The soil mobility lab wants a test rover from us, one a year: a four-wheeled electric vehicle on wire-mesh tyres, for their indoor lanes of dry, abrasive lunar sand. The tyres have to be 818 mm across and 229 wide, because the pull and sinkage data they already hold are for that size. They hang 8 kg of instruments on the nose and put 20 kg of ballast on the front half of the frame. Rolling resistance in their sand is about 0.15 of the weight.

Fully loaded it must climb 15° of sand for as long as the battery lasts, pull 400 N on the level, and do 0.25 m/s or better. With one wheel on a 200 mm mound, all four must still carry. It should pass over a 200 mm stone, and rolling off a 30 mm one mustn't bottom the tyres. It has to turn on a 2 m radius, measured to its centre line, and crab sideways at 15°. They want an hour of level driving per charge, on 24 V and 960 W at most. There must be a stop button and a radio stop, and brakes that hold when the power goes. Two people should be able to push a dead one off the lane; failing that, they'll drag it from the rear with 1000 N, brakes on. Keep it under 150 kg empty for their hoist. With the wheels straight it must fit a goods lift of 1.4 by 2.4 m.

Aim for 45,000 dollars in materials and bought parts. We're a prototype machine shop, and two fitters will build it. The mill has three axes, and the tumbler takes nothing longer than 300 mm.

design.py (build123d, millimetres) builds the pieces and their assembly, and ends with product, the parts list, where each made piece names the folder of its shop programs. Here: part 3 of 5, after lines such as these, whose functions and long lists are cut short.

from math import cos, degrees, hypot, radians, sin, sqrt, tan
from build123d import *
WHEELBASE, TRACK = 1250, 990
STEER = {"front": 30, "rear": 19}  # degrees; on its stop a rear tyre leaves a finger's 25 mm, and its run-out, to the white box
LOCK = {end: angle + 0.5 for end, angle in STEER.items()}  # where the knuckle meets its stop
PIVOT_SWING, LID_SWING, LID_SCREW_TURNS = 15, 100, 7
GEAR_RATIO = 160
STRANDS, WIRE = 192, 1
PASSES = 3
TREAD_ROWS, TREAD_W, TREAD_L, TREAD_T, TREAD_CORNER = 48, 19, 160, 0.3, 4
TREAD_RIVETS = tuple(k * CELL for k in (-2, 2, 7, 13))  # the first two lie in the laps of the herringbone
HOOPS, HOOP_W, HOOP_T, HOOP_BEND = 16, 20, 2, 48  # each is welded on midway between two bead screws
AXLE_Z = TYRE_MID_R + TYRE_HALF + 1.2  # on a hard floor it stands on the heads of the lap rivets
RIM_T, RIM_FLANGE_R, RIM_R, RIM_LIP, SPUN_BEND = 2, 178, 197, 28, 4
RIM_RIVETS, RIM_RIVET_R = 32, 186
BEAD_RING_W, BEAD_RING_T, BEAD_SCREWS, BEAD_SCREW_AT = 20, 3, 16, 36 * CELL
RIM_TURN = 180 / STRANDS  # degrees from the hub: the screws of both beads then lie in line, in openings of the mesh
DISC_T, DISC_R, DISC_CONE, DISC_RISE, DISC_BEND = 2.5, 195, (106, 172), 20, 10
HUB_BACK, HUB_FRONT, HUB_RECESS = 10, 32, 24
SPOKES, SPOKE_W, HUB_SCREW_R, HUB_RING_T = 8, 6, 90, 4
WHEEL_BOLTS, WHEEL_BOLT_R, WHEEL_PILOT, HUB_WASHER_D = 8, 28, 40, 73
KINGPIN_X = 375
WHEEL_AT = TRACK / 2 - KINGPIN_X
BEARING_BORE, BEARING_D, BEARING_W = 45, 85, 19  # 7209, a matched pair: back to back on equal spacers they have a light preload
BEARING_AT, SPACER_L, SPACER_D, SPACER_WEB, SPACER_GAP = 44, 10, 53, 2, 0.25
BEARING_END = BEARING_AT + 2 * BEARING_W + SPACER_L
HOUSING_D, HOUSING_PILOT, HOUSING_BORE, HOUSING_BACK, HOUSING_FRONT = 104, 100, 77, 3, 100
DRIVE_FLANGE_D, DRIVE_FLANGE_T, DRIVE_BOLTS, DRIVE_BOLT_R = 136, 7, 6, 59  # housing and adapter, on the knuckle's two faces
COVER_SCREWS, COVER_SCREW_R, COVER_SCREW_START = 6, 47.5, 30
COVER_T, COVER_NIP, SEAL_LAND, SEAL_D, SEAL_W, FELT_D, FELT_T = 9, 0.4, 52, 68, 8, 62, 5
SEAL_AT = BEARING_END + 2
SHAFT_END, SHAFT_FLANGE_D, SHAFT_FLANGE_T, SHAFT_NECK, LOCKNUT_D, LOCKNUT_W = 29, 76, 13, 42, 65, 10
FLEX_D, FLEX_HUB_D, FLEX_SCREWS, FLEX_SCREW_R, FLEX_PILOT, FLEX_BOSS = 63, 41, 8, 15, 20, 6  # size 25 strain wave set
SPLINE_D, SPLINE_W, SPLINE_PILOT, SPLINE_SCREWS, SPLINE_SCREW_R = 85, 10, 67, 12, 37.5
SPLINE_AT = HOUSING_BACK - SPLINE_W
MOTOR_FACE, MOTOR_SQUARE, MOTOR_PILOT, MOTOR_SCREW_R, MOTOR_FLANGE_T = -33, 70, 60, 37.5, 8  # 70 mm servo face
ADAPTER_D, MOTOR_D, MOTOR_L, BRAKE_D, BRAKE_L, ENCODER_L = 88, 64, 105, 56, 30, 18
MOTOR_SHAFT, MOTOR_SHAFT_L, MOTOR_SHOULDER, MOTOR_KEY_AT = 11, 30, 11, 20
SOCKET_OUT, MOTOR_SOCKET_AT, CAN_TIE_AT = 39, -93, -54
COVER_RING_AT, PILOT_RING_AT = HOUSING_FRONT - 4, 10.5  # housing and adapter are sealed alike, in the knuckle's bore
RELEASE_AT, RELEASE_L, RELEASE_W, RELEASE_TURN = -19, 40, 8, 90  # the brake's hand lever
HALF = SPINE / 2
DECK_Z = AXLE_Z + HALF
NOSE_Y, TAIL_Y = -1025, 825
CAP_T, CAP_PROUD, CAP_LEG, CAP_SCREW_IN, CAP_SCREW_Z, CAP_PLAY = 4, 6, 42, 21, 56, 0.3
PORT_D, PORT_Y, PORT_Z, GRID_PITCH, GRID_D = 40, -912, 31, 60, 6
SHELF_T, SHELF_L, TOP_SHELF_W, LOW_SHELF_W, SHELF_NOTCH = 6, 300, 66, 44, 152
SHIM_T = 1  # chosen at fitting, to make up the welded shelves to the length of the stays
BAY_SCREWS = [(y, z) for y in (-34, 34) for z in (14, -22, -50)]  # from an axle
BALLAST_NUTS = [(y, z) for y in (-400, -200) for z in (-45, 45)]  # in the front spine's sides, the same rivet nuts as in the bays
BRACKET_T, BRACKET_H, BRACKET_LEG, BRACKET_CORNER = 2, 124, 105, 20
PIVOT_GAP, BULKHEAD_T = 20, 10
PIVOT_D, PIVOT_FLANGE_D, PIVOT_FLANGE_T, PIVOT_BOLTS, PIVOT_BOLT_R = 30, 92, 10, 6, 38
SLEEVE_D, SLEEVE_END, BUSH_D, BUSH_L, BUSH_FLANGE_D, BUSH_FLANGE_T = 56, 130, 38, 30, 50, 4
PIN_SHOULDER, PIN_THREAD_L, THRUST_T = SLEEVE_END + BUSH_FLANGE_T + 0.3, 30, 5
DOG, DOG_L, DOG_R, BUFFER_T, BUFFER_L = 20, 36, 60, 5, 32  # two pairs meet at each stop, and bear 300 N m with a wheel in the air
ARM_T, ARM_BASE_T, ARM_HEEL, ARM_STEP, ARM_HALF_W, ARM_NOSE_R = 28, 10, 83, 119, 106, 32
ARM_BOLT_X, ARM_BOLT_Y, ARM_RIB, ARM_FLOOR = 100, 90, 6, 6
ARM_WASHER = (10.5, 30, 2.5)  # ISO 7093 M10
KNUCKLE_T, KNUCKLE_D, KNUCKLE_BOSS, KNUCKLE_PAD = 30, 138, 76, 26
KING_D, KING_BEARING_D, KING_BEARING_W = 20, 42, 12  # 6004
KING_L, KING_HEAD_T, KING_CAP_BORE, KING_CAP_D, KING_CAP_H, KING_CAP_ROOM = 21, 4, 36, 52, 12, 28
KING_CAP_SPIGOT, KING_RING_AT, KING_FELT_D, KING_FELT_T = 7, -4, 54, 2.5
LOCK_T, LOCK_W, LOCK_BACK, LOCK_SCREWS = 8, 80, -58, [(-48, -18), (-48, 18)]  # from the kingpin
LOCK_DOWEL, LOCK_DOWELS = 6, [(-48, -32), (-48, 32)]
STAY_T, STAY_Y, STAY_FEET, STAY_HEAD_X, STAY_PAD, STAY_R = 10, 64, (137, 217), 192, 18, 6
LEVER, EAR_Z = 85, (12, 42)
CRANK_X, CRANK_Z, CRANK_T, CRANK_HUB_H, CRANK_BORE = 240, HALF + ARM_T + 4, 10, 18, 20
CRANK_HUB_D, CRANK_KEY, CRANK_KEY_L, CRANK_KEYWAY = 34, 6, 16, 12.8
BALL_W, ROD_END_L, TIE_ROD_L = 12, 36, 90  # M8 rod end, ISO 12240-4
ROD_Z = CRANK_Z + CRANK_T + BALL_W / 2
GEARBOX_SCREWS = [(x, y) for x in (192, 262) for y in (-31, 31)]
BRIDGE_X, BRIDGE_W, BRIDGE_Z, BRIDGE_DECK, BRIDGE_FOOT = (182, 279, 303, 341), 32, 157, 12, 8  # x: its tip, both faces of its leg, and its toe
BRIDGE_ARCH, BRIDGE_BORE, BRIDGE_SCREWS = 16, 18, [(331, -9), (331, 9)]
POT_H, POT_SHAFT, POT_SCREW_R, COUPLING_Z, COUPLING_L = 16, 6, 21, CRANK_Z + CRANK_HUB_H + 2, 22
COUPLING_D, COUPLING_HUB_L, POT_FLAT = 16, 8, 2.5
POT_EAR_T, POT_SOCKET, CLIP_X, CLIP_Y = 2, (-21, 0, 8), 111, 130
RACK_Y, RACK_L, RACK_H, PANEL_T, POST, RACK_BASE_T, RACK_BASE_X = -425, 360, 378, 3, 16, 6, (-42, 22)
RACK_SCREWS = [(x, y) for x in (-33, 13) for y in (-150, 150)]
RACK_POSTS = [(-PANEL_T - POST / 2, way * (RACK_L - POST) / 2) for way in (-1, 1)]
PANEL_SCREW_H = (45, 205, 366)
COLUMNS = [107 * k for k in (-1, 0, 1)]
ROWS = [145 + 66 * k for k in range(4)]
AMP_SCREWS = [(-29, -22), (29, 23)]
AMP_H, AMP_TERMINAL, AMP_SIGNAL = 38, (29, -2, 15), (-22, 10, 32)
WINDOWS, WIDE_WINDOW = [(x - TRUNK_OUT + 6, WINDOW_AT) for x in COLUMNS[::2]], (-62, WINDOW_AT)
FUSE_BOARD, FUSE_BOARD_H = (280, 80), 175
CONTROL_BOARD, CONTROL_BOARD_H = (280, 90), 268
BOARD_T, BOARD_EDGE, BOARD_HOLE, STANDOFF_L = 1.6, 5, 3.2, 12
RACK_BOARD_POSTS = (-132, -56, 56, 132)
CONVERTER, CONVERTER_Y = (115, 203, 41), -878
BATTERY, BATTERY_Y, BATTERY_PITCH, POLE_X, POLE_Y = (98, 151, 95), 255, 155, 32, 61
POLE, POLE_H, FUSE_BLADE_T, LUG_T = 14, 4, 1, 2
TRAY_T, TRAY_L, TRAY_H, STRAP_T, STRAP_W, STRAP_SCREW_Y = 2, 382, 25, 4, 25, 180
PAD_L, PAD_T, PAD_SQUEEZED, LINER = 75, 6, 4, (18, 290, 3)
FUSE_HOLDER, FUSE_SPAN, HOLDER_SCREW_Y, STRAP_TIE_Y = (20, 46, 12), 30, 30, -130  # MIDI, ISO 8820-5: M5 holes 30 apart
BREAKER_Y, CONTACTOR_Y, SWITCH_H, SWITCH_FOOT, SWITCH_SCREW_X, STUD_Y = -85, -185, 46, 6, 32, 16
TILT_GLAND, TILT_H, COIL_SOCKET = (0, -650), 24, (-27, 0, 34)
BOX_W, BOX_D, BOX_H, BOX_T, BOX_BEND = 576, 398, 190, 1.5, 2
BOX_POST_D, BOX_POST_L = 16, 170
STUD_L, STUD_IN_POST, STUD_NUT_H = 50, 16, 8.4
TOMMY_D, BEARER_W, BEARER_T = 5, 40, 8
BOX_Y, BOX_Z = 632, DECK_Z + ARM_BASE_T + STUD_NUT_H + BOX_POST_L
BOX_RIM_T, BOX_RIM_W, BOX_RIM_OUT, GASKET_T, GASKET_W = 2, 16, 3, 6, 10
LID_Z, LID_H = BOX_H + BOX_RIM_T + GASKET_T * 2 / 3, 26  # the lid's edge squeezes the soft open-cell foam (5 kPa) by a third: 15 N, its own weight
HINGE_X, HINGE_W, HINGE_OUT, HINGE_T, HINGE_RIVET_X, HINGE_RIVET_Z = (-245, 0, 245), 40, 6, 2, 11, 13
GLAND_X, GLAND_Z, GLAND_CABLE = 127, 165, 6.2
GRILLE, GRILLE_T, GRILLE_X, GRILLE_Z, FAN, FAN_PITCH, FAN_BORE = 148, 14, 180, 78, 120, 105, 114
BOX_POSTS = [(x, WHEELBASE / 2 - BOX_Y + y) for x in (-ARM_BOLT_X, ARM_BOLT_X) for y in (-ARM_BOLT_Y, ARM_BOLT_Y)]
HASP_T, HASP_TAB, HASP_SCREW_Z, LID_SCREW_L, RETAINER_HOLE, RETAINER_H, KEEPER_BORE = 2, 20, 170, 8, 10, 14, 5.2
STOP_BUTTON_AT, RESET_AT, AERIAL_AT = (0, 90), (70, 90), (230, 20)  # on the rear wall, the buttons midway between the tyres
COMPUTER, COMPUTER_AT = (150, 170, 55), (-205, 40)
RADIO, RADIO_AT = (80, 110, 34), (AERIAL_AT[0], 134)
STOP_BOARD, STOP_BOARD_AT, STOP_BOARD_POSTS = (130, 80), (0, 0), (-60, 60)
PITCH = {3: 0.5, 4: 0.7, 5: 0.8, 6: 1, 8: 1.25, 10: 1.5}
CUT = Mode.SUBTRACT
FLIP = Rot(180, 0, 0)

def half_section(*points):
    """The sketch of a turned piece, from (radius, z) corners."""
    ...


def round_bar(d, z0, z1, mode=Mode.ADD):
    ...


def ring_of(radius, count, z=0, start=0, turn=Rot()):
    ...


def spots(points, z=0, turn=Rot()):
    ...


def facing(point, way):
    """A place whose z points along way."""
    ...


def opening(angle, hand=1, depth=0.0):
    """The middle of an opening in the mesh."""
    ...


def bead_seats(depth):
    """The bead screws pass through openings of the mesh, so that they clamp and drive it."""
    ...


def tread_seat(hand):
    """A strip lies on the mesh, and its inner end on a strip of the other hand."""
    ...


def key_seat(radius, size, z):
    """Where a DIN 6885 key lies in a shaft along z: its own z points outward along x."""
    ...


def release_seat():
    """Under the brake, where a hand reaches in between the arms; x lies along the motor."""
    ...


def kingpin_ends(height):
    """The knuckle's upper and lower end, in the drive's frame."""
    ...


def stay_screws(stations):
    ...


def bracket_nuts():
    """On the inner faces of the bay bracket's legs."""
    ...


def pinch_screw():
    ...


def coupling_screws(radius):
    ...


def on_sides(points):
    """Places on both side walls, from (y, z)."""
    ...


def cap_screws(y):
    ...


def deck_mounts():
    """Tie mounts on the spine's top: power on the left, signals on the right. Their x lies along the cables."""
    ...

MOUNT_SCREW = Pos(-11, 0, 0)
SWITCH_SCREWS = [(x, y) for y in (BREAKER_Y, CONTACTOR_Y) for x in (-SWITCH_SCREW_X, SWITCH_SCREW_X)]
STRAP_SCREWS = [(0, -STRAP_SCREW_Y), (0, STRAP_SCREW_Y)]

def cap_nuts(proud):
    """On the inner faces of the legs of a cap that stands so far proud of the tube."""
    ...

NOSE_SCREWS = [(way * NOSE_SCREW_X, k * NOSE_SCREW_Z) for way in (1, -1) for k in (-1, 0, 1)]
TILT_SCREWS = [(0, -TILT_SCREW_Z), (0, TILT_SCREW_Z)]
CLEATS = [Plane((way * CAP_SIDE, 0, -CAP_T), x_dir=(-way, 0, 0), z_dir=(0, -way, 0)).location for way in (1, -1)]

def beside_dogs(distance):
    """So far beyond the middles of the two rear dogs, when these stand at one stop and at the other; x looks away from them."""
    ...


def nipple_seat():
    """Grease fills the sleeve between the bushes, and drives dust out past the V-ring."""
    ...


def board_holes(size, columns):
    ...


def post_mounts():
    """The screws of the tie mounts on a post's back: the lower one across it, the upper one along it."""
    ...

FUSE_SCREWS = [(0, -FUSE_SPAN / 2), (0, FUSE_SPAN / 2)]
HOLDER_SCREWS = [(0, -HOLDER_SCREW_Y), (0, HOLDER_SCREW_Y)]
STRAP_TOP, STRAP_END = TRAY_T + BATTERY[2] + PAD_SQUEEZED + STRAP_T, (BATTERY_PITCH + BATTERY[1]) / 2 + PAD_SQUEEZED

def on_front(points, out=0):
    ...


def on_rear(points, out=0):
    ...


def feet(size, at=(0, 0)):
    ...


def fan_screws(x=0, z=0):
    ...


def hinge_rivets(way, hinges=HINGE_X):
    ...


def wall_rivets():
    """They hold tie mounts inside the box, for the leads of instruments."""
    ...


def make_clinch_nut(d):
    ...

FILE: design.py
def make_lid_screw():
    """Its cone point finds the keeper in the box's wall and draws the lid down; its plain pin locks it."""
    with BuildPart() as part:
        revolve(half_section((0, -LID_SCREW_L), (0.6, -LID_SCREW_L), (2.5, 3 - LID_SCREW_L), (2.5, -1), (3.7, -1), (3.7, 0), (3, 0), (3, RETAINER_H),
                             (10, RETAINER_H), (10, RETAINER_H + 6), (9, RETAINER_H + 7), (0, RETAINER_H + 7)), Axis.Z)
    return part.part


def make_keeper():
    with BuildPart() as part:
        add(make_clinch_nut(5))
        round_bar(KEEPER_BORE, -BOX_T, 2 * BOX_T, CUT)
    return part.part


# ======== Where the copies lie

CORNERS = {f"{side} {end}": (f"{end} frame", Pos(0, y * WHEELBASE / 2, AXLE_Z) * Rot(0, 0, turn))
           for end, y in (("front", -1), ("rear", 1)) for side, turn in (("left", 0), ("right", 180))}
AXLE = Plane((KINGPIN_X, 0, 0), x_dir=(0, 1, 0), z_dir=(1, 0, 0)).location
MOTOR = AXLE * Pos(0, 0, MOTOR_FACE)
WHEEL = AXLE * Pos(0, 0, WHEEL_AT)
BAY = Plane((HALF, 0, 0), x_dir=(0, 1, 0), z_dir=(1, 0, 0)).location
CRANK = Pos(CRANK_X, 0, 0) * Rot(0, 0, 90)
POT = Pos(CRANK_X, 0, BRIDGE_Z) * Rot(0, 0, -90)
AXIS, DECK = Pos(0, 0, AXLE_Z), Pos(0, 0, DECK_Z)
PIVOT = Plane((0, 0, AXLE_Z), x_dir=(1, 0, 0), z_dir=(0, 1, 0)).location
NOSE = Plane((0, NOSE_Y - CAP_T, AXLE_Z), x_dir=(1, 0, 0), z_dir=(0, -1, 0)).location
TAIL = Plane((0, TAIL_Y + CAP_PROUD, AXLE_Z), x_dir=(-1, 0, 0), z_dir=(0, 1, 0)).location
PANEL = Plane((0, RACK_Y, DECK_Z), x_dir=(0, 1, 0), z_dir=(1, 0, 0)).location
TRAY = Pos(0, BATTERY_Y, DECK_Z)
BOX = Pos(0, BOX_Y, BOX_Z)
LAYOUT = {}  # piece: [(sub-assembly, body, place), ...]


def at_z(*heights):
    return [Pos(0, 0, z) for z in heights]


def lay(unit, body, base, table):
    for piece, places in table.items():
        LAYOUT.setdefault(piece, []).extend((unit, body, base * place) for place in places)


def lay_wheel(name, origin):
    wheel = origin * WHEEL
    tyre = wheel * Rot(0, 180 * name.startswith("right"), 0)  # all chevrons point the same way
    rows = {hand: ring_of(0, TREAD_ROWS, start=(1 - hand) * 90 / TREAD_ROWS) for hand in (1, -1)}

    def rivets(angles):
        return [rows[hand][k] * opening(angle, hand).location for k in range(TREAD_ROWS) for hand in rows for angle in angles]

    lay(name, f"{name} wheel", tyre, {
        "Outer strands": ring_of(0, STRANDS // PASSES), "Inner strands": ring_of(0, STRANDS // PASSES),
        "Left tread": [row * tread_seat(1) for row in rows[1]], "Right tread": [row * tread_seat(-1) for row in rows[-1]],
        "Lap rivet": rivets(TREAD_RIVETS[1:2]), "Tread rivet": rivets(TREAD_RIVETS[2:])})
    lay(name, f"{name} wheel", wheel * Rot(0, 0, RIM_TURN), {
        "Stop ring": at_z(0), "Hoop strap": ring_of(0, HOOPS, start=180 / BEAD_SCREWS), "Bead ring": [Pos(), FLIP], "Rim half": [Pos(), FLIP],
        "Bead screw": [side * seat for side in (Pos(), FLIP) for seat in bead_seats(-RIM_T)],
        "Rim rivet": ring_of(RIM_RIVET_R, RIM_RIVETS, DISC_T / 2 + RIM_T)})
    lay(name, f"{name} wheel", wheel, {
        "Wheel disc": at_z(0), "Hub": at_z(0), "Hub ring": at_z(DISC_RISE + DISC_T), "Hub screw": ring_of(HUB_SCREW_R, SPOKES, DISC_RISE + DISC_T + HUB_RING_T),
        "Hub washer": at_z(HUB_RECESS), "Wheel bolt": ring_of(WHEEL_BOLT_R, WHEEL_BOLTS, HUB_RECESS + HUB_RING_T)})


def lay_drive(name, origin):
    bearings = at_z(BEARING_AT, BEARING_END - BEARING_W)
    lay(name, f"{name} wheel", origin * AXLE, {
        "Output shaft": at_z(0), "Seal sleeve": at_z(0), "Wheel bearing inner": bearings, "Inner spacer": at_z(BEARING_AT + BEARING_W),
        "Locknut": at_z(BEARING_AT - LOCKNUT_W), "Flexspline": at_z(0),
        "Flexspline screw": ring_of(FLEX_SCREW_R, FLEX_SCREWS, SHAFT_END - FLEX_BOSS, turn=FLIP)})
    lay(name, f"{name} knuckle", origin * AXLE, {
        "Knuckle": at_z(0), "Kingpin bearing inner": kingpin_ends(HALF),
        "Kingpin": kingpin_ends(HALF + KING_BEARING_W), "Kingpin screw": kingpin_ends(HALF + KING_BEARING_W + KING_HEAD_T),
        "Drive housing": at_z(0), "Drive bolt": [side * bolt for side in (Pos(), FLIP) for bolt in ring_of(DRIVE_BOLT_R, DRIVE_BOLTS, KNUCKLE_T / 2 + DRIVE_FLANGE_T)],
        "Wheel bearing outer": bearings, "Outer spacer": at_z(BEARING_AT + BEARING_W),
        "Seal cover": at_z(0), "Lip seal": at_z(SEAL_AT), "Felt ring": at_z(SEAL_AT + SEAL_W), "Cover O ring": at_z(COVER_RING_AT),
        "Cover screw": ring_of(COVER_SCREW_R, COVER_SCREWS, HOUSING_FRONT + COVER_T, COVER_SCREW_START),
        "Motor adapter": at_z(0), "Adapter O ring": at_z(-PILOT_RING_AT, PILOT_RING_AT),
        "Circular spline": at_z(SPLINE_AT), "Spline screw": ring_of(SPLINE_SCREW_R, SPLINE_SCREWS, SPLINE_AT, turn=FLIP)})
    lay(name, f"{name} knuckle", origin * MOTOR, {
        "Wheel motor": at_z(0), "Brake": at_z(-MOTOR_L), "Encoder": at_z(-MOTOR_L - BRAKE_L), "Motor band": at_z(CAN_TIE_AT),
        "Motor screw": ring_of(MOTOR_SCREW_R, 4, -MOTOR_FLANGE_T, 45, FLIP)})
    lay(name, f"{name} brake lever", origin * MOTOR, {"Brake lever": [Pos(0, 0, -MOTOR_L) * release_seat()]})
    lay(name, f"{name} rotor", origin * MOTOR, {
        "Armature": at_z(0), "Brake disc": at_z(-MOTOR_L - 8.8), "Code disc": at_z(-MOTOR_L - BRAKE_L - 10),
        "Motor key": [key_seat(MOTOR_SHAFT / 2, 4, MOTOR_KEY_AT)], "Wave generator": at_z(0),
        "Generator screw": at_z(MOTOR_SHAFT_L)})


def stop_of(corner):
    return f"{corner.split()[1].title()} steering stop"

def lay_corner(name, frame, origin):
    arms = [Pos(0, 0, HALF), FLIP * Pos(0, 0, HALF)]
    shelves = [arms[0], arms[1] * Pos(0, 0, -SHIM_T)]
    bolts, nuts = ([face * Pos(ARM_BOLT_X, y) for face in faces for y in (-ARM_BOLT_Y, ARM_BOLT_Y)] for faces in (arms, shelves))
    headed = bolts if frame == "front frame" else bolts[2:]  # studs and nuts hold the upper rear arms, and carry the box's posts
    lay(name, frame, origin, {
        "Gusset": [Pos(HALF, way * (SHELF_L + SHELF_T) / 2) * Rot(90, 0, 0) for way in (-1, 1)], "Top shelf": shelves[:1], "Low shelf": shelves[1:],
        "Upper arm": arms[:1], "Lower arm": arms[1:], "Arm shim": arms[1:], "Arm nut": [nut * Pos(0, 0, -SHELF_T) * FLIP for nut in nuts],
        "Arm washer": [bolt * Pos(0, 0, ARM_BASE_T) for bolt in headed], "Arm bolt": [bolt * Pos(0, 0, ARM_BASE_T + ARM_WASHER[2]) for bolt in headed],
        "Arm dowel": [arm * Pos(ARM_BOLT_X, 0, -SHELF_T) for arm in arms],
        "Kingpin bearing outer": [arm * Pos(KINGPIN_X, 0) for arm in arms], "Kingpin cap": [arm * Pos(KINGPIN_X, 0, ARM_T) for arm in arms],
        "Cap O ring": [arm * Pos(KINGPIN_X, 0, ARM_T + KING_RING_AT) for arm in arms], "Kingpin felt": [arm * Pos(KINGPIN_X, 0) * FLIP for arm in arms],
        stop_of(name): [Pos(KINGPIN_X, 0, -HALF)], "Stop screw": [Pos(KINGPIN_X + x, y, LOCK_T - HALF) for x, y in LOCK_SCREWS],
        "Stop dowel": [Pos(KINGPIN_X + x, y, -LOCK_T - HALF) for x, y in LOCK_DOWELS],
        "Stay": [Pos(0, y) * Rot(90, 0, 0) for y in (-STAY_Y, STAY_Y)],
        "Stay screw": [arm * screw for arm, stations in zip(arms, ([STAY_HEAD_X], STAY_FEET)) for screw in spots(stay_screws(stations), ARM_T)],
        "Steering motor": at_z(0), "Gearbox screw": spots(GEARBOX_SCREWS, HALF + ARM_T),
        "Sensor bridge": [Rot(90, 0, 0)], "Bridge screw": spots(BRIDGE_SCREWS, HALF + ARM_T + BRIDGE_FOOT),
        "Potentiometer": [POT], "Sensor screw": [POT * Pos(0, y, POT_EAR_T) for y in (-POT_SCREW_R, POT_SCREW_R)],
        "Tie mount": (mounts := spots([(CLIP_X, -CLIP_Y), (CLIP_X, CLIP_Y)], HALF)),
        "Mount screw": [mount * MOUNT_SCREW * Pos(0, 0, 2) for mount in mounts]})
    lay(name, frame, origin * BAY, {
        "Bay bracket": at_z(0), "Bay nut": spots(BAY_SCREWS), "Bay screw": spots(BAY_SCREWS, BRACKET_T), "Bracket nut": bracket_nuts(),
        "Bracket screw": [nut * Pos(0, 0, -BRACKET_T - STAY_T) * FLIP for nut in bracket_nuts()]})
    lay(name, f"{name} crank", origin * CRANK, {
        "Steering shaft": at_z(0), "Crank key": [key_seat(CRANK_BORE / 2, CRANK_KEY, CRANK_Z + CRANK_HUB_H / 2)], "Crank": at_z(CRANK_Z),
        "Pinch screw": [Pos(0, 0, CRANK_Z) * pinch_screw()],
        "Sensor coupling": at_z(COUPLING_Z), "Coupling set screw": [Pos(0, 0, COUPLING_Z) * screw for screw in coupling_screws(POT_FLAT + 5)],
        "Potentiometer shaft": at_z(BRIDGE_Z), "Rod end ball": [Pos(LEVER, 0, ROD_Z)], "Crank pin screw": [Pos(LEVER, 0, ROD_Z + BALL_W / 2)]})
    lay(name, f"{name} knuckle", origin * Pos(KINGPIN_X, LEVER), {
        "Steering post": at_z(EAR_Z[1]), "Rod end ball": at_z(ROD_Z), "Post screw": [Pos(0, 0, ROD_Z + BALL_W / 2), Pos(0, 0, EAR_Z[0]) * FLIP]})
    eyes = [Pos(CRANK_X, 0), Pos(KINGPIN_X, 0) * Rot(0, 0, 180)]
    lay(name, f"{name} tie rod", origin * Pos(0, LEVER, ROD_Z), {
        "Rod end": eyes, "Jam nut": [eye * Pos(ROD_END_L, 0) * Rot(0, 90, 0) for eye in eyes],
        "Tie rod": [Pos((CRANK_X + KINGPIN_X) / 2 + TIE_ROD_L / 2, 0) * Rot(0, 90, 0)]})


def lay_spine():
    bolts = {way: ring_of(PIVOT_BOLT_R, PIVOT_BOLTS, way * (PIVOT_GAP - PIVOT_FLANGE_T), turn=Rot(90 + 90 * way, 0, 0)) for way in (-1, 1)}
    for end, way, cap in (("front", -1, NOSE_Y + CAP_SCREW_IN), ("rear", 1, TAIL_Y - CAP_SCREW_IN)):
        mounts = [mount for mount in deck_mounts() if way * mount.position.Y > 0]
        lay(end, f"{end} frame", AXIS, {f"{end.title()} spine": at_z(0), "Cap screw": cap_screws(cap), "Tie mount": mounts,
                                        "Mount screw": [mount * MOUNT_SCREW * Pos(0, 0, 2) for mount in mounts]})
    lay("front", "front frame", AXIS, {"Bay nut": on_sides(BALLAST_NUTS)})
    lay("front", "front frame", PIVOT, {
        "Front bulkhead": at_z(-PIVOT_GAP - BULKHEAD_T), "Pivot guard": at_z(-PIVOT_GAP), "Pivot pin": at_z(0), "Pivot screw": bolts[-1],
        "Stop dog": [place * Pos(0, 0, -PIVOT_GAP) for place in beside_dogs(DOG + BUFFER_T)], "Buffer": [place * Rot(0, 90, 0) for place in beside_dogs(DOG / 2)],
        "V ring": at_z(PIVOT_GAP - PIVOT_FLANGE_T), "Thrust washer": at_z(PIN_SHOULDER), "Pivot nut": at_z(PIN_SHOULDER + THRUST_T)})
    lay("rear", "rear frame", PIVOT, {
        "Rear bulkhead": at_z(PIVOT_GAP), "Pivot sleeve": at_z(0), "Pivot screw": bolts[1], "Grease nipple": [nipple_seat()],
        "Pivot bush": [Pos(0, 0, PIVOT_GAP - PIVOT_FLANGE_T) * FLIP, Pos(0, 0, SLEEVE_END)],
        "Stop dog": spots([(0, DOG_R), (0, -DOG_R)], PIVOT_GAP, FLIP)})
    lay("front", "front frame", NOSE, {"Nose cap": at_z(0), "Nose cleat": CLEATS, "Nose screw": spots(NOSE_SCREWS), "Cap nut": cap_nuts(CAP_T),
                                       "Tilt sensor": at_z(-CAP_T), "Tilt screw": spots(TILT_SCREWS)})
    lay("rear", "rear frame", TAIL, {"Tail cap": at_z(0), "Cap nut": cap_nuts(CAP_PROUD), "Tow eye": at_z(0), "Tow nut": [Pos(0, 0, -CAP_T) * FLIP]})


def lay_electrics():
    lay("front", "front frame", DECK, {
        **{piece: [Pos(0, CONVERTER_Y)] for piece in ("Converter", "Converter front", "Converter switch")}, "Converter tie": [Pos(0, PORT_Y)],
        "Breaker": [Pos(0, BREAKER_Y)], "Contactor": [Pos(0, CONTACTOR_Y)], "Deck screw": spots(SWITCH_SCREWS, SWITCH_FOOT), "Gland": spots([TILT_GLAND]),
        "Stud cap": [Pos(0, y + way * STUD_Y, SWITCH_H) * Rot(0, 0, 90 * (y == CONTACTOR_Y and way < 0)) for y in (BREAKER_Y, CONTACTOR_Y) for way in (-1, 1)]})
    lay("rack", "front frame", DECK * Pos(0, RACK_Y), {
        "Rack base": at_z(0), "Rack post": spots(RACK_POSTS), "Rack post screw": spots(RACK_POSTS, turn=FLIP), "Deck screw": spots(RACK_SCREWS, RACK_BASE_T)})
    screws = [post * screw for post in spots(RACK_POSTS) for screw in post_mounts()][1:]
    lay("rack", "front frame", DECK * Pos(0, RACK_Y), {
        "Tie mount": [screw * MOUNT_SCREW.inverse() for screw in screws], "Mount screw": [screw * Pos(0, 0, 2) for screw in screws]})
    grid = [(x, y) for x in COLUMNS for y in ROWS]
    lay("rack", "front frame", PANEL, {
        "Rack panel": at_z(0), "Edge trim": [Pos(0, RACK_H - 2, -PANEL_T / 2)], "Grommet": spots(WINDOWS), "Wide grommet": spots([WIDE_WINDOW]),
        "Panel screw": spots([(y, h) for _, y in RACK_POSTS for h in PANEL_SCREW_H]),
        "Speed controller": spots(grid), "Controller fan": spots(grid, AMP_H),
        "Controller screw": spots([(x + u, y + v) for x, y in grid for u, v in AMP_SCREWS], 3)})
    for unit, body, base, piece, size, posts in (
            ("rack", "front frame", PANEL * Pos(0, FUSE_BOARD_H) * Rot(0, 180, 0), "Fuse board", FUSE_BOARD, RACK_BOARD_POSTS),
            ("rack", "front frame", PANEL * Pos(0, CONTROL_BOARD_H) * Rot(0, 180, 0), "Control board", CONTROL_BOARD, RACK_BOARD_POSTS),
            ("box", "rear frame", BOX * Pos(*STOP_BOARD_AT), "Stop board", STOP_BOARD, STOP_BOARD_POSTS)):
        lay(unit, body, base, {piece: at_z(STANDOFF_L), "Standoff": spots(board_holes(size, posts)),
                               "Board screw": spots(board_holes(size, posts), STANDOFF_L + BOARD_T)})
    cells = [(0, way * BATTERY_PITCH / 2) for way in (-1, 1)]
    poles = spots([(POLE_X, y + way * POLE_Y) for _, y in cells for way in (-1, 1)], TRAY_T + BATTERY[2])
    ends = [Plane((0, y, TRAY_T + BATTERY[2] / 2), x_dir=(1, 0, 0), z_dir=(0, way, 0)).location for y, way in ((-STRAP_END, -1), (STRAP_END, 1), (-PAD_SQUEEZED / 2, -1))]
    lay("rear", "rear frame", TRAY, {
        "Battery tray": at_z(0), "Battery": spots(cells, TRAY_T), "Battery pad": spots(cells, STRAP_TOP - STRAP_T) + ends, "Battery strap": at_z(0),
        "Tray liner": [Plane((way * (BATTERY[0] / 2 + TRAY_T), 0, TRAY_H - LINER[0] / 2), x_dir=(0, 0, 1), z_dir=(-way, 0, 0)).location for way in (-1, 1)],
        "Deck screw": spots(STRAP_SCREWS, TRAY_T + STRAP_T), "Pole screw": [pole * Pos(0, 0, POLE_H + LUG_T) for pole in poles],
        "Pole cap": [pole * Rot(0, 0, turn) for pole, turn in zip(poles, (180, 90, 90, 0))]})
    lay("strap", "rear frame", TRAY * Pos(0, 0, STRAP_TOP), {
        "Fuse holder": at_z(0), "Mount screw": spots(HOLDER_SCREWS, 2), "Battery fuse": at_z(FUSE_HOLDER[2]),
        "Pole screw": spots(FUSE_SCREWS, FUSE_HOLDER[2] + FUSE_BLADE_T + LUG_T), "Fuse cover": at_z(0)})


def lay_box():
    hinges, glands, inside = on_front([(x, LID_Z) for x in HINGE_X], HINGE_OUT), on_front([(-GLAND_X, GLAND_Z), (GLAND_X, GLAND_Z)]), Pos(0, 0, -BOX_T) * FLIP
    ends = [Plane.YZ.offset(way * (BOX_W - BOX_T) / 2).location for way in (-1, 1)]
    lay("box", "rear frame", BOX, {
        "Box shell": at_z(0), "Box end": [ends[0] * Pos(0, BOX_T)], "Left box end": [ends[1] * Pos(0, BOX_T)],
        "Box rim": at_z(BOX_H), "Lid gasket": at_z(BOX_H + BOX_RIM_T), "Box post": spots(BOX_POSTS, -BOX_POST_L),
        "Post stud": spots(BOX_POSTS, STUD_IN_POST - BOX_POST_L), "Stud nut": spots(BOX_POSTS, -STUD_NUT_H - BOX_POST_L),
        "Wall rivet": wall_rivets(), "Tie mount": [rivet * inside * MOUNT_SCREW.inverse() for rivet in wall_rivets()],
        "Box bearer": spots([(-ARM_BOLT_X, 0), (ARM_BOLT_X, 0)], BOX_T), "Box screw": spots(BOX_POSTS, BOX_T + BEARER_T),
        "Hinge box leaf": hinges, "Box rivet": on_front(hinge_rivets(-1), HINGE_T), "Gland": glands, "Gland nut": [gland * inside for gland in glands],
        "Filter grille": on_front([(GRILLE_X, GRILLE_Z)]) + on_rear([(-GRILLE_X, GRILLE_Z)]), "Box fan": [on_front([(GRILLE_X, GRILLE_Z)])[0] * inside],
        "Fan screw": [place * inside for place in on_front(fan_screws(GRILLE_X, GRILLE_Z), -25)],
        "Unit screw": [place * inside for place in on_rear(fan_screws(-GRILLE_X, GRILLE_Z))] + spots(feet(COMPUTER, COMPUTER_AT) + feet(RADIO, RADIO_AT), turn=FLIP),
        "Computer": spots([COMPUTER_AT], BOX_T), "Radio": spots([RADIO_AT], BOX_T), "Aerial grommet": on_rear([AERIAL_AT]),
        "Stop button": on_rear([STOP_BUTTON_AT]), "Reset button": on_rear([RESET_AT]),
        "Button nut": [place * inside for place in on_rear([STOP_BUTTON_AT, RESET_AT])], "Keeper": [on_rear([(0, HASP_SCREW_Z)])[0] * inside]})
    lay("lid", "lid", BOX, {"Lid": at_z(0), "Hinge lid leaf": hinges, "Hasp": on_rear([(0, 0)]), "Screw retainer": on_rear([(0, HASP_SCREW_Z)], HASP_T),
                            "Lid end": [end * Pos(0, LID_Z + LID_H - BOX_T) * FLIP for end in ends],
                            "Box rivet": on_front(hinge_rivets(1), HINGE_T) + on_rear(hinge_rivets(1, [0]), HASP_T)})
    lay("lid", "lid screw", BOX, {"Lid screw": on_rear([(0, HASP_SCREW_Z)], HASP_T)})


def lay_out():
    lay_spine()
    for name, (frame, origin) in CORNERS.items():
        lay_corner(name, frame, origin)
        lay_drive(name, origin)
        lay_wheel(name, origin)
    lay_electrics()
    lay_box()


def placed(piece, shape):
    return [place * shape for _, _, place in LAYOUT[piece]]


def copies(piece, unit=None):
    return [f"{piece}-{k}" for k, (owner, _, _) in enumerate(LAYOUT[piece], 1) if unit in (None, owner)]


def one(piece, unit=None):
    return copies(piece, unit)[0]


def place_of(copy):
    piece, _, number = copy.rpartition("-")
    return LAYOUT[piece][int(number) - 1][2]


def point(base, *local):
    return [round(v, 3) for v in (base * Pos(*local)).position]


def heading(base, *local):
    return [round(v, 5) + 0.0 for v in (base * Pos(*local)).position - base.position]


# ======== Order of assembly

ABOVE, BELOW, AHEAD, BEHIND, LEFT, RIGHT = [0, 0, 1], [0, 0, -1], [0, -1, 0], [0, 1, 0], [1, 0, 0], [-1, 0, 0]


def put(names, way=None, travel=0):
    return {"put": [names] if isinstance(names, str) else names, **({"from": way, "travel": travel} if way else {})}


def drive_in(names, travel, sense=1):
    """Steps for screws and the like, which come along their own axes."""
    ways = {}
    for name in names:
        ways.setdefault(tuple(heading(place_of(name), 0, 0, sense)), []).append(name)
    return [put(some, list(way), travel) for way, some in ways.items()]


def group(name, *steps):
    return {"group": name, "steps": list(steps)}


def wheel_steps(name, origin):
    def of(piece):
        return copies(piece, name)

    def sectors(*pieces):
        return [names[k:k + len(names) // 4] for names in map(of, pieces) for k in range(0, len(names), len(names) // 4)]

    def outward(names, sense=1):
        return [round(sense * v, 5) for v in sum((Vector(heading(place_of(name), 0, 0, 1)) for name in names), Vector()).normalized()]

    out, back = heading(origin, 1, 0, 0), heading(origin, -1, 0, 0)
    # The tread is riveted while the tyre is still open between its beads. The four tyres are alike; two are turned over.
    # Each rim half is screwed to its own bead ring while it is still free; the hoops then give as the rivets draw the halves into line.
    return [group(
        f"{name} wheel", put(of("Stop ring")), put(of("Hoop strap"), out, 130), *drive_in(of("Bead ring"), 25),
        {"put": of("Inner strands"), "in_place": "threaded"}, {"put": of("Outer strands"), "in_place": "threaded"},
        *[put(some, outward(some, -1), 10) for some in sectors("Tread rivet", "Lap rivet")],
        *[put(some, outward(some), 10) for some in sectors("Left tread", "Right tread")],
        put(of("Rim half")[1], back, 120), *drive_in(of("Bead screw")[BEAD_SCREWS:], 15), put(of("Wheel disc"), out, 120),
        put(of("Rim half")[0], out, 120), *drive_in(of("Bead screw")[:BEAD_SCREWS], 15),
        put(of("Rim rivet"), out, 120), put(of("Hub"), back, 150), put(of("Hub ring"), out, 100), put(of("Hub screw"), out, 110))]


def drive_steps(name, origin):
    def of(*pieces):
        return [copy for piece in pieces for copy in copies(piece, name)]

    out, back = heading(origin, 1, 0, 0), heading(origin, -1, 0, 0)
    inboard, outboard = map(list, zip(of("Wheel bearing inner"), of("Wheel bearing outer")))
    return [
        group(f"{name} cover", put(of("Seal cover")), put(of("Felt ring"), back, 20), put(of("Lip seal"), back, 15), put(of("Cover O ring"), back, 10)),
        group(f"{name} spindle", put(of("Output shaft")), put(of("Seal sleeve"), back, 100), put(f"@{name} cover", back, 110), put(outboard, back, 90),
              put(of("Inner spacer"), back, 70), put(of("Outer spacer"), back, 70), put(inboard, back, 50), put(of("Locknut"), back, 30)),
        group(f"{name} motor", put(of("Wheel motor", "Armature", "Brake", "Brake disc", "Brake lever", "Encoder", "Code disc")), *drive_in(of("Motor key"), 45),
              put(of("Motor adapter"), out, 35), put(of("Motor screw"), back, 165), put(of("Adapter O ring")[0], out, 20),
              put(of("Wave generator"), out, 30), put(of("Generator screw"), out, 15)),
        # Both splines are meshed in view, on the open housing. The generator goes in last, with the brake released so that it turns, and on the adapter's pilot.
        group(f"{name} drive", put(of("Drive housing")), put(f"@{name} spindle", out, 95), put(of("Cover screw"), out, 45),
              put(of("Adapter O ring")[1], back, 15), put(of("Circular spline"), back, 20), put(of("Spline screw"), back, 30),
              put(of("Flexspline"), back, 50), put(of("Flexspline screw"), back, 60), put(of("Knuckle"), back, 35), put(of("Drive bolt")[:DRIVE_BOLTS], out, 145),
              put(f"@{name} motor", back, 25), put(of("Drive bolt")[DRIVE_BOLTS:], back, 190), {"put": of("Motor band"), "in_place": "tied"},
              put(of("Steering post"), ABOVE, 60), put(of("Post screw")[1], BELOW, 115))]


def corner_steps(name, origin):
    def of(*pieces):
        return [copy for piece in pieces for copy in copies(piece, name)]

    out, back = heading(origin, 1, 0, 0), heading(origin, -1, 0, 0)
    upper, lower = map(list, zip(of("Kingpin bearing inner"), of("Kingpin bearing outer")))
    near, far = map(list, zip(of("Rod end"), of("Rod end ball")))
    return [
        group(f"{name} upper arm", put(of("Upper arm")), put(upper, BELOW, 15), put(of("Kingpin felt")[0], BELOW, 15),
              put(of("Steering motor", "Steering shaft"), BELOW, 95), put(of("Gearbox screw"), ABOVE, 80), *drive_in(of("Crank key"), 110)),
        group(f"{name} tie rod", put(of("Tie rod")), put(of("Jam nut")[0], back, 20), put(of("Jam nut")[1], out, 20), put(near, back, 20), put(far, out, 20)),
        group(f"{name} potentiometer", put(of("Potentiometer", "Potentiometer shaft")), put(of("Sensor coupling"), BELOW, 15), *drive_in(of("Coupling set screw")[1:], 25)),
        group(f"{name} sensor", put(of("Sensor bridge")), put(f"@{name} potentiometer", ABOVE, 35), put(of("Sensor screw"), ABOVE, 25)),
        group(f"{name} bracket", put(of("Bay bracket")), *nut_steps(of("Bracket nut"), out, 60)),
        *[group(cap, put(cap), *drive_in([ring], 10, -1)) for cap, ring in zip(of("Kingpin cap"), of("Cap O ring"))],
        group(f"{name} corner", put(of("Lower arm")), put(lower, ABOVE, 15), put(of("Kingpin felt")[1], ABOVE, 15), put(of("Stop dowel"), ABOVE, 15),
              put(of(stop_of(name)), ABOVE, 15), put(of("Stop screw"), ABOVE, 25), put(of("Stay"), ABOVE, 45), put(of("Stay screw")[2:], BELOW, 25),
              put(f"@{name} drive", ABOVE, 185), put(of("Kingpin")[1], BELOW, 45), put(of("Kingpin screw")[1], BELOW, 60),
              put(f"@{name} upper arm", ABOVE, 75), put(of("Stay screw")[:2], ABOVE, 105),
              put(of("Kingpin")[0], ABOVE, 100), put(of("Kingpin screw")[0], ABOVE, 115), put(of("Crank"), ABOVE, 70), put(of("Pinch screw"), out, 290),
              put(f"@{of('Kingpin cap')[0]}", ABOVE, 80), put(f"@{of('Kingpin cap')[1]}", BELOW, 80),
              put(f"@{name} tie rod", ABOVE, 65), put(of("Crank pin screw", "Post screw")[:2], ABOVE, 150),
              put(f"@{name} sensor", ABOVE, 75), put(of("Bridge screw"), ABOVE, 85),
              *drive_in(of("Coupling set screw")[:1], 110), put(of("Arm shim"), back, 45))]


def module_steps(name, origin):
    """Each corner gets its wheel on the bench."""
    out, back = heading(origin, 1, 0, 0), heading(origin, -1, 0, 0)
    return [group(f"{name} module", put(f"@{name} wheel"), put(f"@{name} corner", back, 140),
                  put(copies("Hub washer", name), out, 140), put(copies("Wheel bolt", name), out, 140))]


def frame_steps(end):
    """One half of the spine, welded, with its side of the pivot."""
    way, corners = BEHIND if end == "front" else AHEAD, [(name, origin) for name, (_, origin) in CORNERS.items() if name.endswith(end)]
    return group(f"{end} half", put(copies(f"{end.title()} spine")), put(copies(f"{end.title()} bulkhead"), way, 10), put(copies("Stop dog", end), way, 10),
                 *[put(guard, way, 45) for guard in copies("Pivot guard", end)],
                 *[put(copies(piece, name), heading(origin, 1, 0, 0), 75) for name, origin in corners for piece in ("Top shelf", "Low shelf", "Gusset")],
                 *[{"put": pair, "path": [heading(place_of(pair[0]), 0, 0, 10), heading(origin, 60, 0, 0)]}
                   for name, origin in corners for pair in (copies("Arm nut", name)[:2], copies("Arm nut", name)[2:])],
                 *[put(copies("Bay nut", name), heading(origin, 1, 0, 0), 75) for name, origin in corners],
                 *drive_in(copies("Bay nut", end), 75),  # for the ballast
                 put("Pivot pin-1" if end == "front" else "@pivot sleeve", way, 120), put(copies("Pivot screw", end), way, 200))


def nut_steps(nuts, way, travel):
    """Clinch nuts, which are pressed in from inside a channel."""
    return [{"put": [nut], "path": [heading(place_of(nut), 0, 0, 10), [travel * v for v in way]]} for nut in nuts]


def rack_steps():
    return group(
        "rack", put("Rack base-1"), put(copies("Rack post"), ABOVE, 10), put(copies("Rack post screw"), BELOW, 25), put("Rack panel-1", LEFT, 30),
        put(copies("Panel screw"), LEFT, 40), put(copies("Standoff", "rack"), LEFT, 40),
        put("Edge trim-1", ABOVE, 10), put(copies("Grommet") + copies("Wide grommet"), LEFT, 30),
        *[put(list(pair), LEFT, 60) for pair in zip(copies("Speed controller"), copies("Controller fan"))], put(copies("Controller screw"), LEFT, 60),
        put(["Fuse board-1", "Control board-1"], RIGHT, 40), put(copies("Board screw", "rack"), RIGHT, 50),
        put(copies("Tie mount", "rack"), RIGHT, 20), put(copies("Mount screw", "rack"), RIGHT, 25))


def box_steps():
    return group(
        "box", put("Box shell-1"), put(copies("Box bearer"), ABOVE, 200), put("Box end-1", RIGHT, 10), put("Left box end-1", LEFT, 10), put("Box rim-1", ABOVE, 10),
        *[{"put": [mount], "path": [heading(place_of(mount), 0, 0, 30), [0, 0, 150]]} for mount in copies("Tie mount", "box")],
        *drive_in(copies("Wall rivet"), 10),
        put(copies("Standoff", "box"), BELOW, 15), {"put": ["Keeper-1"], "path": [[0, -40, 0], [0, 0, 40]]}, put("Lid gasket-1", ABOVE, 10),
        *drive_in(copies("Filter grille"), 10), {"put": ["Box fan-1"], "path": [[0, 40, 0], [0, 0, 200]]},
        *[{"put": [screw], "path": [[0, 60 * way, 0], [0, 0, 200]]} for screws, way in ((copies("Fan screw"), 1), (copies("Unit screw")[:4], -1)) for screw in screws],
        put(copies("Gland", "box"), AHEAD, 30), {"put": copies("Gland nut"), "path": [[0, 40, 0], [0, 0, 60]]},
        put("Aerial grommet-1", BEHIND, 20), {"put": ["Radio-1"], "path": [[0, -80, 0], [0, 0, 210]]},
        {"put": ["Computer-1"], "path": [[0, 0, 20], [20, 0, 0], [0, 0, 190]]}, put(copies("Unit screw")[4:], BELOW, 12),
        put(["Stop button-1", "Reset button-1"], BEHIND, 100), {"put": copies("Button nut"), "path": [[0, -50, 0], [0, 0, 140]]},
        put("Stop board-1", ABOVE, 200), put(copies("Board screw", "box"), ABOVE, 210))


def assembly_order():
    def on_frame(piece):
        return [copy for unit in ("front", "rear", *CORNERS) for copy in copies(piece, unit)]

    steps = [step for name, (_, origin) in CORNERS.items() for stage in (wheel_steps, drive_steps, corner_steps, module_steps) for step in stage(name, origin)]
    steps += [
        group("pivot sleeve", put("Pivot sleeve-1"), *drive_in(copies("Pivot bush"), 35)), frame_steps("front"), frame_steps("rear"),
        *[group(cleat, put(cleat), *drive_in(copies("Cap nut", "front")[2 * k:2 * k + 2], 35)) for k, cleat in enumerate(copies("Nose cleat"))],
        group("nose", put("Nose cap-1"), *[put(f"@{cleat}", BEHIND, 40) for cleat in copies("Nose cleat")], put("Tilt sensor-1", BEHIND, 45),
              put(copies("Nose screw") + copies("Tilt screw"), AHEAD, 15)),
        group("tail", put("Tail cap-1"), *nut_steps(copies("Cap nut", "rear"), AHEAD, 30), put("Tow eye-1", BEHIND, 25), put("Tow nut-1", AHEAD, 45)),
        group("lid", put("Lid-1"), put("Lid end-1", RIGHT, 10), put("Lid end-2", LEFT, 10)),
        group("hasp", put("Hasp-1"), put(["Screw retainer-1", "Lid screw-1"], BEHIND, 35)),
        group("strap", put("Battery strap-1"), put(copies("Battery pad")[:4], BELOW, 100), put("Fuse holder-1", ABOVE, 10), put(copies("Mount screw", "strap"), ABOVE, 25)),
        group("tray", put("Battery tray-1"), put(copies("Tray liner"), ABOVE, 25)), rack_steps(), box_steps(),
        put("@front half"), put(copies("Buffer") + ["V ring-1"], BEHIND, 190),
        put("@rear half", BEHIND, 190), put("Thrust washer-1", BEHIND, 740),
        put("Pivot nut-1", BEHIND, 740), put("Grease nipple-1", BELOW, 60), put("@tail", BEHIND, 40)]  # the nut goes down the open tail, in a socket on a long bar
    for name, (_, origin) in CORNERS.items():
        out = heading(origin, 1, 0, 0)
        steps += [put(f"@{name} bracket", out, 75), put(copies("Bay screw", name), out, 120)]
    steps += [put([f"@{side} {end} module" for end in STEER], way, 110) for side, way in (("left", LEFT), ("right", RIGHT))]
    steps += drive_in(copies("Arm dowel"), 100) + drive_in(copies("Arm washer"), 100) + drive_in(copies("Arm bolt") + copies("Post stud"), 110)
    steps += drive_in(copies("Bracket screw"), 120)
    steps += [put(names, ABOVE, travel) for names, travel in (
        (copies("Stud nut"), 110), (on_frame("Tie mount"), 100), (on_frame("Mount screw"), 100),
        (copies("Gland", "front"), 100), (["Converter-1", "Converter front-1", "Converter switch-1"], 100),
        (["Breaker-1", "Contactor-1"], 100), ("@tray", 100), ("Battery-1", 100), ("Battery pad-5", 100), ("Battery-2", 100), ("@strap", 110),
        ("@rack", 130), (copies("Deck screw"), 410),
        ("Battery fuse-1", 300), (copies("Pole screw"), 310), (copies("Box post"), 400), ("@box", 210), (copies("Box screw"), 230))]
    steps += [put(copies("Pole cap") + copies("Stud cap") + ["Fuse cover-1"], ABOVE, 380), {"put": ["Converter tie-1"], "in_place": "tied"},
              put("@nose", AHEAD, 40), *drive_in(copies("Cap screw"), 90)]
    steps += [put("@lid", ABOVE, 30), *[put(list(pair), AHEAD, 30) for pair in zip(copies("Hinge box leaf"), copies("Hinge lid leaf"))],
              put("@hasp", BEHIND, 60), *drive_in(copies("Box rivet"), 30)]
    return steps


# ======== What holds, what moves and what drives


def wheel_joins(name):
    left, right, laps = (copies(piece, name) for piece in ("Left tread", "Right tread", "Lap rivet"))
    under, over = ([strip for pair in zip(*hands) for strip in pair] for hands in ((left, right), (right, left[1:] + left[:1])))
    riveted = [*zip(laps, under), *zip(laps, over), *((rivet, under[k // 2]) for k, rivet in enumerate(copies("Tread rivet", name)))]
    riveted += [(rivet, sheet) for rivet in copies("Rim rivet", name) for sheet in copies("Rim half", name) + copies("Wheel disc", name)]
    return [[rivet, sheet, "stake"] for rivet, sheet in riveted] + [
        [hoop, ring, "weld"] for hoop in copies("Hoop strap", name) for ring in copies("Stop ring", name) + copies("Bead ring", name)]


def joins():
    found = [["Front bulkhead-1", "Front spine-1", "weld"], ["Rear bulkhead-1", "Rear spine-1", "weld"],  # all welds are TIG
             ["Box rim-1", "Box shell-1", "weld"], ["Lid gasket-1", "Box rim-1", "glue"], ["Keeper-1", "Box shell-1", "press"],
             ["Converter tie-1", "Converter-1", "tie"], ["Converter tie-1", "Front spine-1", "tie"], ["Edge trim-1", "Rack panel-1", "glue"],
             ["V ring-1", "Pivot pin-1", "press"], ["Screw retainer-1", "Hasp-1", "press"]]
    for names, other, how in ((["Box end-1", "Left box end-1", *copies("Box bearer")], "Box shell-1", "weld"), (copies("Lid end"), "Lid-1", "weld"),
                              (["Pivot guard-1", *copies("Stop dog", "front")], "Front bulkhead-1", "weld"), (copies("Stop dog", "rear"), "Rear bulkhead-1", "weld"),
                              (copies("Cap nut", "front")[:2], "Nose cleat-1", "press"), (copies("Cap nut", "front")[2:], "Nose cleat-2", "press"),
                              (copies("Cap nut", "rear"), "Tail cap-1", "press"),
                              (copies("Pole cap")[:2], "Battery-1", "clamp"), (copies("Pole cap")[2:], "Battery-2", "clamp"),
                              (["Box end-1", "Left box end-1"], "Box rim-1", "weld"), (copies("Pivot bush"), "Pivot sleeve-1", "press"),
                              (copies("Stud cap")[:2], "Breaker-1", "clamp"), (copies("Stud cap")[2:], "Contactor-1", "clamp"), (["Fuse cover-1"], "Fuse holder-1", "clamp"),
                              (copies("Tray liner"), "Battery tray-1", "glue"), (copies("Battery pad")[4:], "Battery-1", "glue"),
                              (copies("Battery pad")[:4], "Battery strap-1", "glue"), (copies("Standoff", "rack"), "Rack panel-1", "press"),
                              (copies("Standoff", "box"), "Box shell-1", "press"), (copies("Box rivet", "box"), "Box shell-1", "stake"),
                              (copies("Box rivet", "lid"), "Lid-1", "stake"), (copies("Tie mount", "front"), "Front spine-1", "glue"),
                              (copies("Bay nut", "front"), "Front spine-1", "stake"),
                              (copies("Tie mount", "rear"), "Rear spine-1", "glue"), (copies("Tie mount", "rack")[:1], "Rack post-1", "glue"),
                              (copies("Tie mount", "rack")[1:], "Rack post-2", "glue")):
        found += [[name, other, how] for name in names]
    leaves = copies("Hinge box leaf") + copies("Hinge lid leaf") + copies("Hasp")
    found += [[rivet, leaves[k // 2], "stake"] for k, rivet in enumerate(copies("Box rivet"))]
    for rivet, mount, wall in zip(copies("Wall rivet"), copies("Tie mount", "box"), ("Box shell-1", "Box shell-1", "Left box end-1")):
        found += [[rivet, mount, "stake"], [rivet, wall, "stake"], [mount, wall, "glue"]]
    found += [[buffer, dog, "glue"] for buffer, dog in zip(copies("Buffer"), copies("Stop dog", "front"))]
    for name in CORNERS:
        spine, arms = one(name.split()[1].title() + " spine"), (one("Upper arm", name), one("Lower arm", name))
        found += [[plate, spine, "weld"] for piece in ("Gusset", "Top shelf", "Low shelf") for plate in copies(piece, name)]
        found += [[nut, spine, "stake"] for nut in copies("Bay nut", name)]
        found += [[nut, one("Top shelf" if k < 2 else "Low shelf", name), "press"] for k, nut in enumerate(copies("Arm nut", name))] + wheel_joins(name)
        found += [[copy, arm, "press"] for piece in ("Kingpin bearing outer", "Cap O ring", "Arm dowel") for copy, arm in zip(copies(piece, name), arms)]
        found += [[felt, arm, "glue"] for felt, arm in zip(copies("Kingpin felt", name), arms)]
        # Keys (P9), dowels (m6) and lip seal are drawn without their oversize, and the kingpins are a light tap fit (H7/k6)
        found += [[copy, one(seat, name), how] for piece, seat, how in (
            ("Lip seal", "Seal cover", "press"), ("Felt ring", "Seal cover", "glue"), ("Wheel bearing inner", "Output shaft", "press"),
            ("Motor key", "Armature", "press"), ("Crank key", "Steering shaft", "press"),
            ("Kingpin", "Knuckle", "press"), ("Motor band", "Wheel motor", "tie"), ("Tie mount", "Top shelf", "glue"),
            ("Stop dowel", "Lower arm", "press"), ("Bracket nut", "Bay bracket", "press")) for copy in copies(piece, name)]
        found += [[pin, ring, "press"] for pin, ring in zip(copies("Kingpin", name), copies("Kingpin bearing inner", name))]
    return found


def hinge(name, on, moves, place, **more):
    return {"name": name, "type": "hinge", "on": on, "moves": moves, "at": point(place), "axis": heading(place, 0, 0, 1), **more}

def mechanism():
    screw = place_of("Lid screw-1")
    joints = [hinge("frame pivot", "front frame", "rear frame", PIVOT, range=[-PIVOT_SWING, PIVOT_SWING], holds_by="load"),  # the ground moves it
              hinge("lid", "rear frame", "lid", facing(point(place_of("Hinge box leaf-2")), LEFT), range=[0, LID_SWING],
                    after={"lid screw": LID_SCREW_TURNS * 360}, holds_by=["Hinge box leaf-2", "Hinge lid leaf-2"]),
              {**hinge("lid screw", "lid", "lid screw", screw), "type": "screw", "pitch": PITCH[6], "range": [0, LID_SCREW_TURNS * 360]}]
    loops, couples, drives = [], [], []
    for name, (frame, origin) in CORNERS.items():
        knuckle, wheel, rotor, crank, rod, steer = (f"{name} {word}" for word in ("knuckle", "wheel", "rotor", "crank", "tie rod", "steering"))
        lock, release, lever = LOCK[name.split()[1]], f"{name} brake lever", one("Brake lever", name)
        joints += [hinge(steer, frame, knuckle, origin * Pos(KINGPIN_X, 0), range=[-lock, lock]),
                   hinge(wheel, knuckle, wheel, facing(point(origin * WHEEL), LEFT)),
                   hinge(rotor, knuckle, rotor, facing(point(origin * MOTOR), LEFT)),
                   hinge(release, knuckle, release, place_of(lever), range=[0, RELEASE_TURN], holds_by=[one("Brake", name), lever]),
                   hinge(crank, frame, crank, origin * CRANK * Pos(0, 0, HALF)),
                   hinge(rod, crank, rod, origin * Pos(CRANK_X, LEVER, ROD_Z))]  # both rod ends are balls
        loops.append({"between": [rod, knuckle], "at": point(origin, KINGPIN_X, LEVER, ROD_Z), "axis": ABOVE})
        couples.append({"follows": rotor, "drive": wheel, "ratio": -GEAR_RATIO, "between": [one("Wave generator", name), one("Flexspline", name)], "unit": True})
        # Wheel: 0.12 N m/A less 0.06 of friction, x 160 x 0.7, gives 67 N m at 5.5 A, and 74 at the controller's limit of 6 A; the gear set bears 176.
        # Steering: 45 N m at 1.7 A, and 75 at the limit of 2.8 A.
        drives += [{"joint": wheel, "by": [one("Wheel motor", name), one("Armature", name)], "rated": 67, "peak": 74, "speed": 48, "brake": True},
                   {"joint": steer, "by": [one("Steering motor", name), one("Steering shaft", name)], "rated": 45, "peak": 75, "speed": 24}]
    return {"joints": joints, "loops": loops, "couples": couples, "drives": drives}


def stops():
    found = [{"joint": "frame pivot", "at": way * PIVOT_SWING, "between": [one("Stop dog", "rear"), buffer]} for way, buffer in zip((-1, 1), copies("Buffer")[::2])]
    found += [{"joint": f"{name} brake lever", "at": at, "between": [one("Brake lever", name), one("Brake", name)]} for name in CORNERS for at in (0, RELEASE_TURN)]
    return found + [{"joint": f"{name} steering", "at": way * LOCK[name.split()[1]], "between": [one("Knuckle", name), one(stop_of(name), name)]}
                    for name in CORNERS for way in (-1, 1)]


def bodies():
    found = {}
    for piece, entries in LAYOUT.items():
        for copy, (_, body, _) in zip(copies(piece), entries):
            found.setdefault(body, []).append(copy)
    return found


def steering(left_front, right_front, rear=-1):
    return {f"{side} {end} steering": angle * way for side, angle in (("left", left_front), ("right", right_front)) for end, way in (("front", 1), ("rear", rear))}
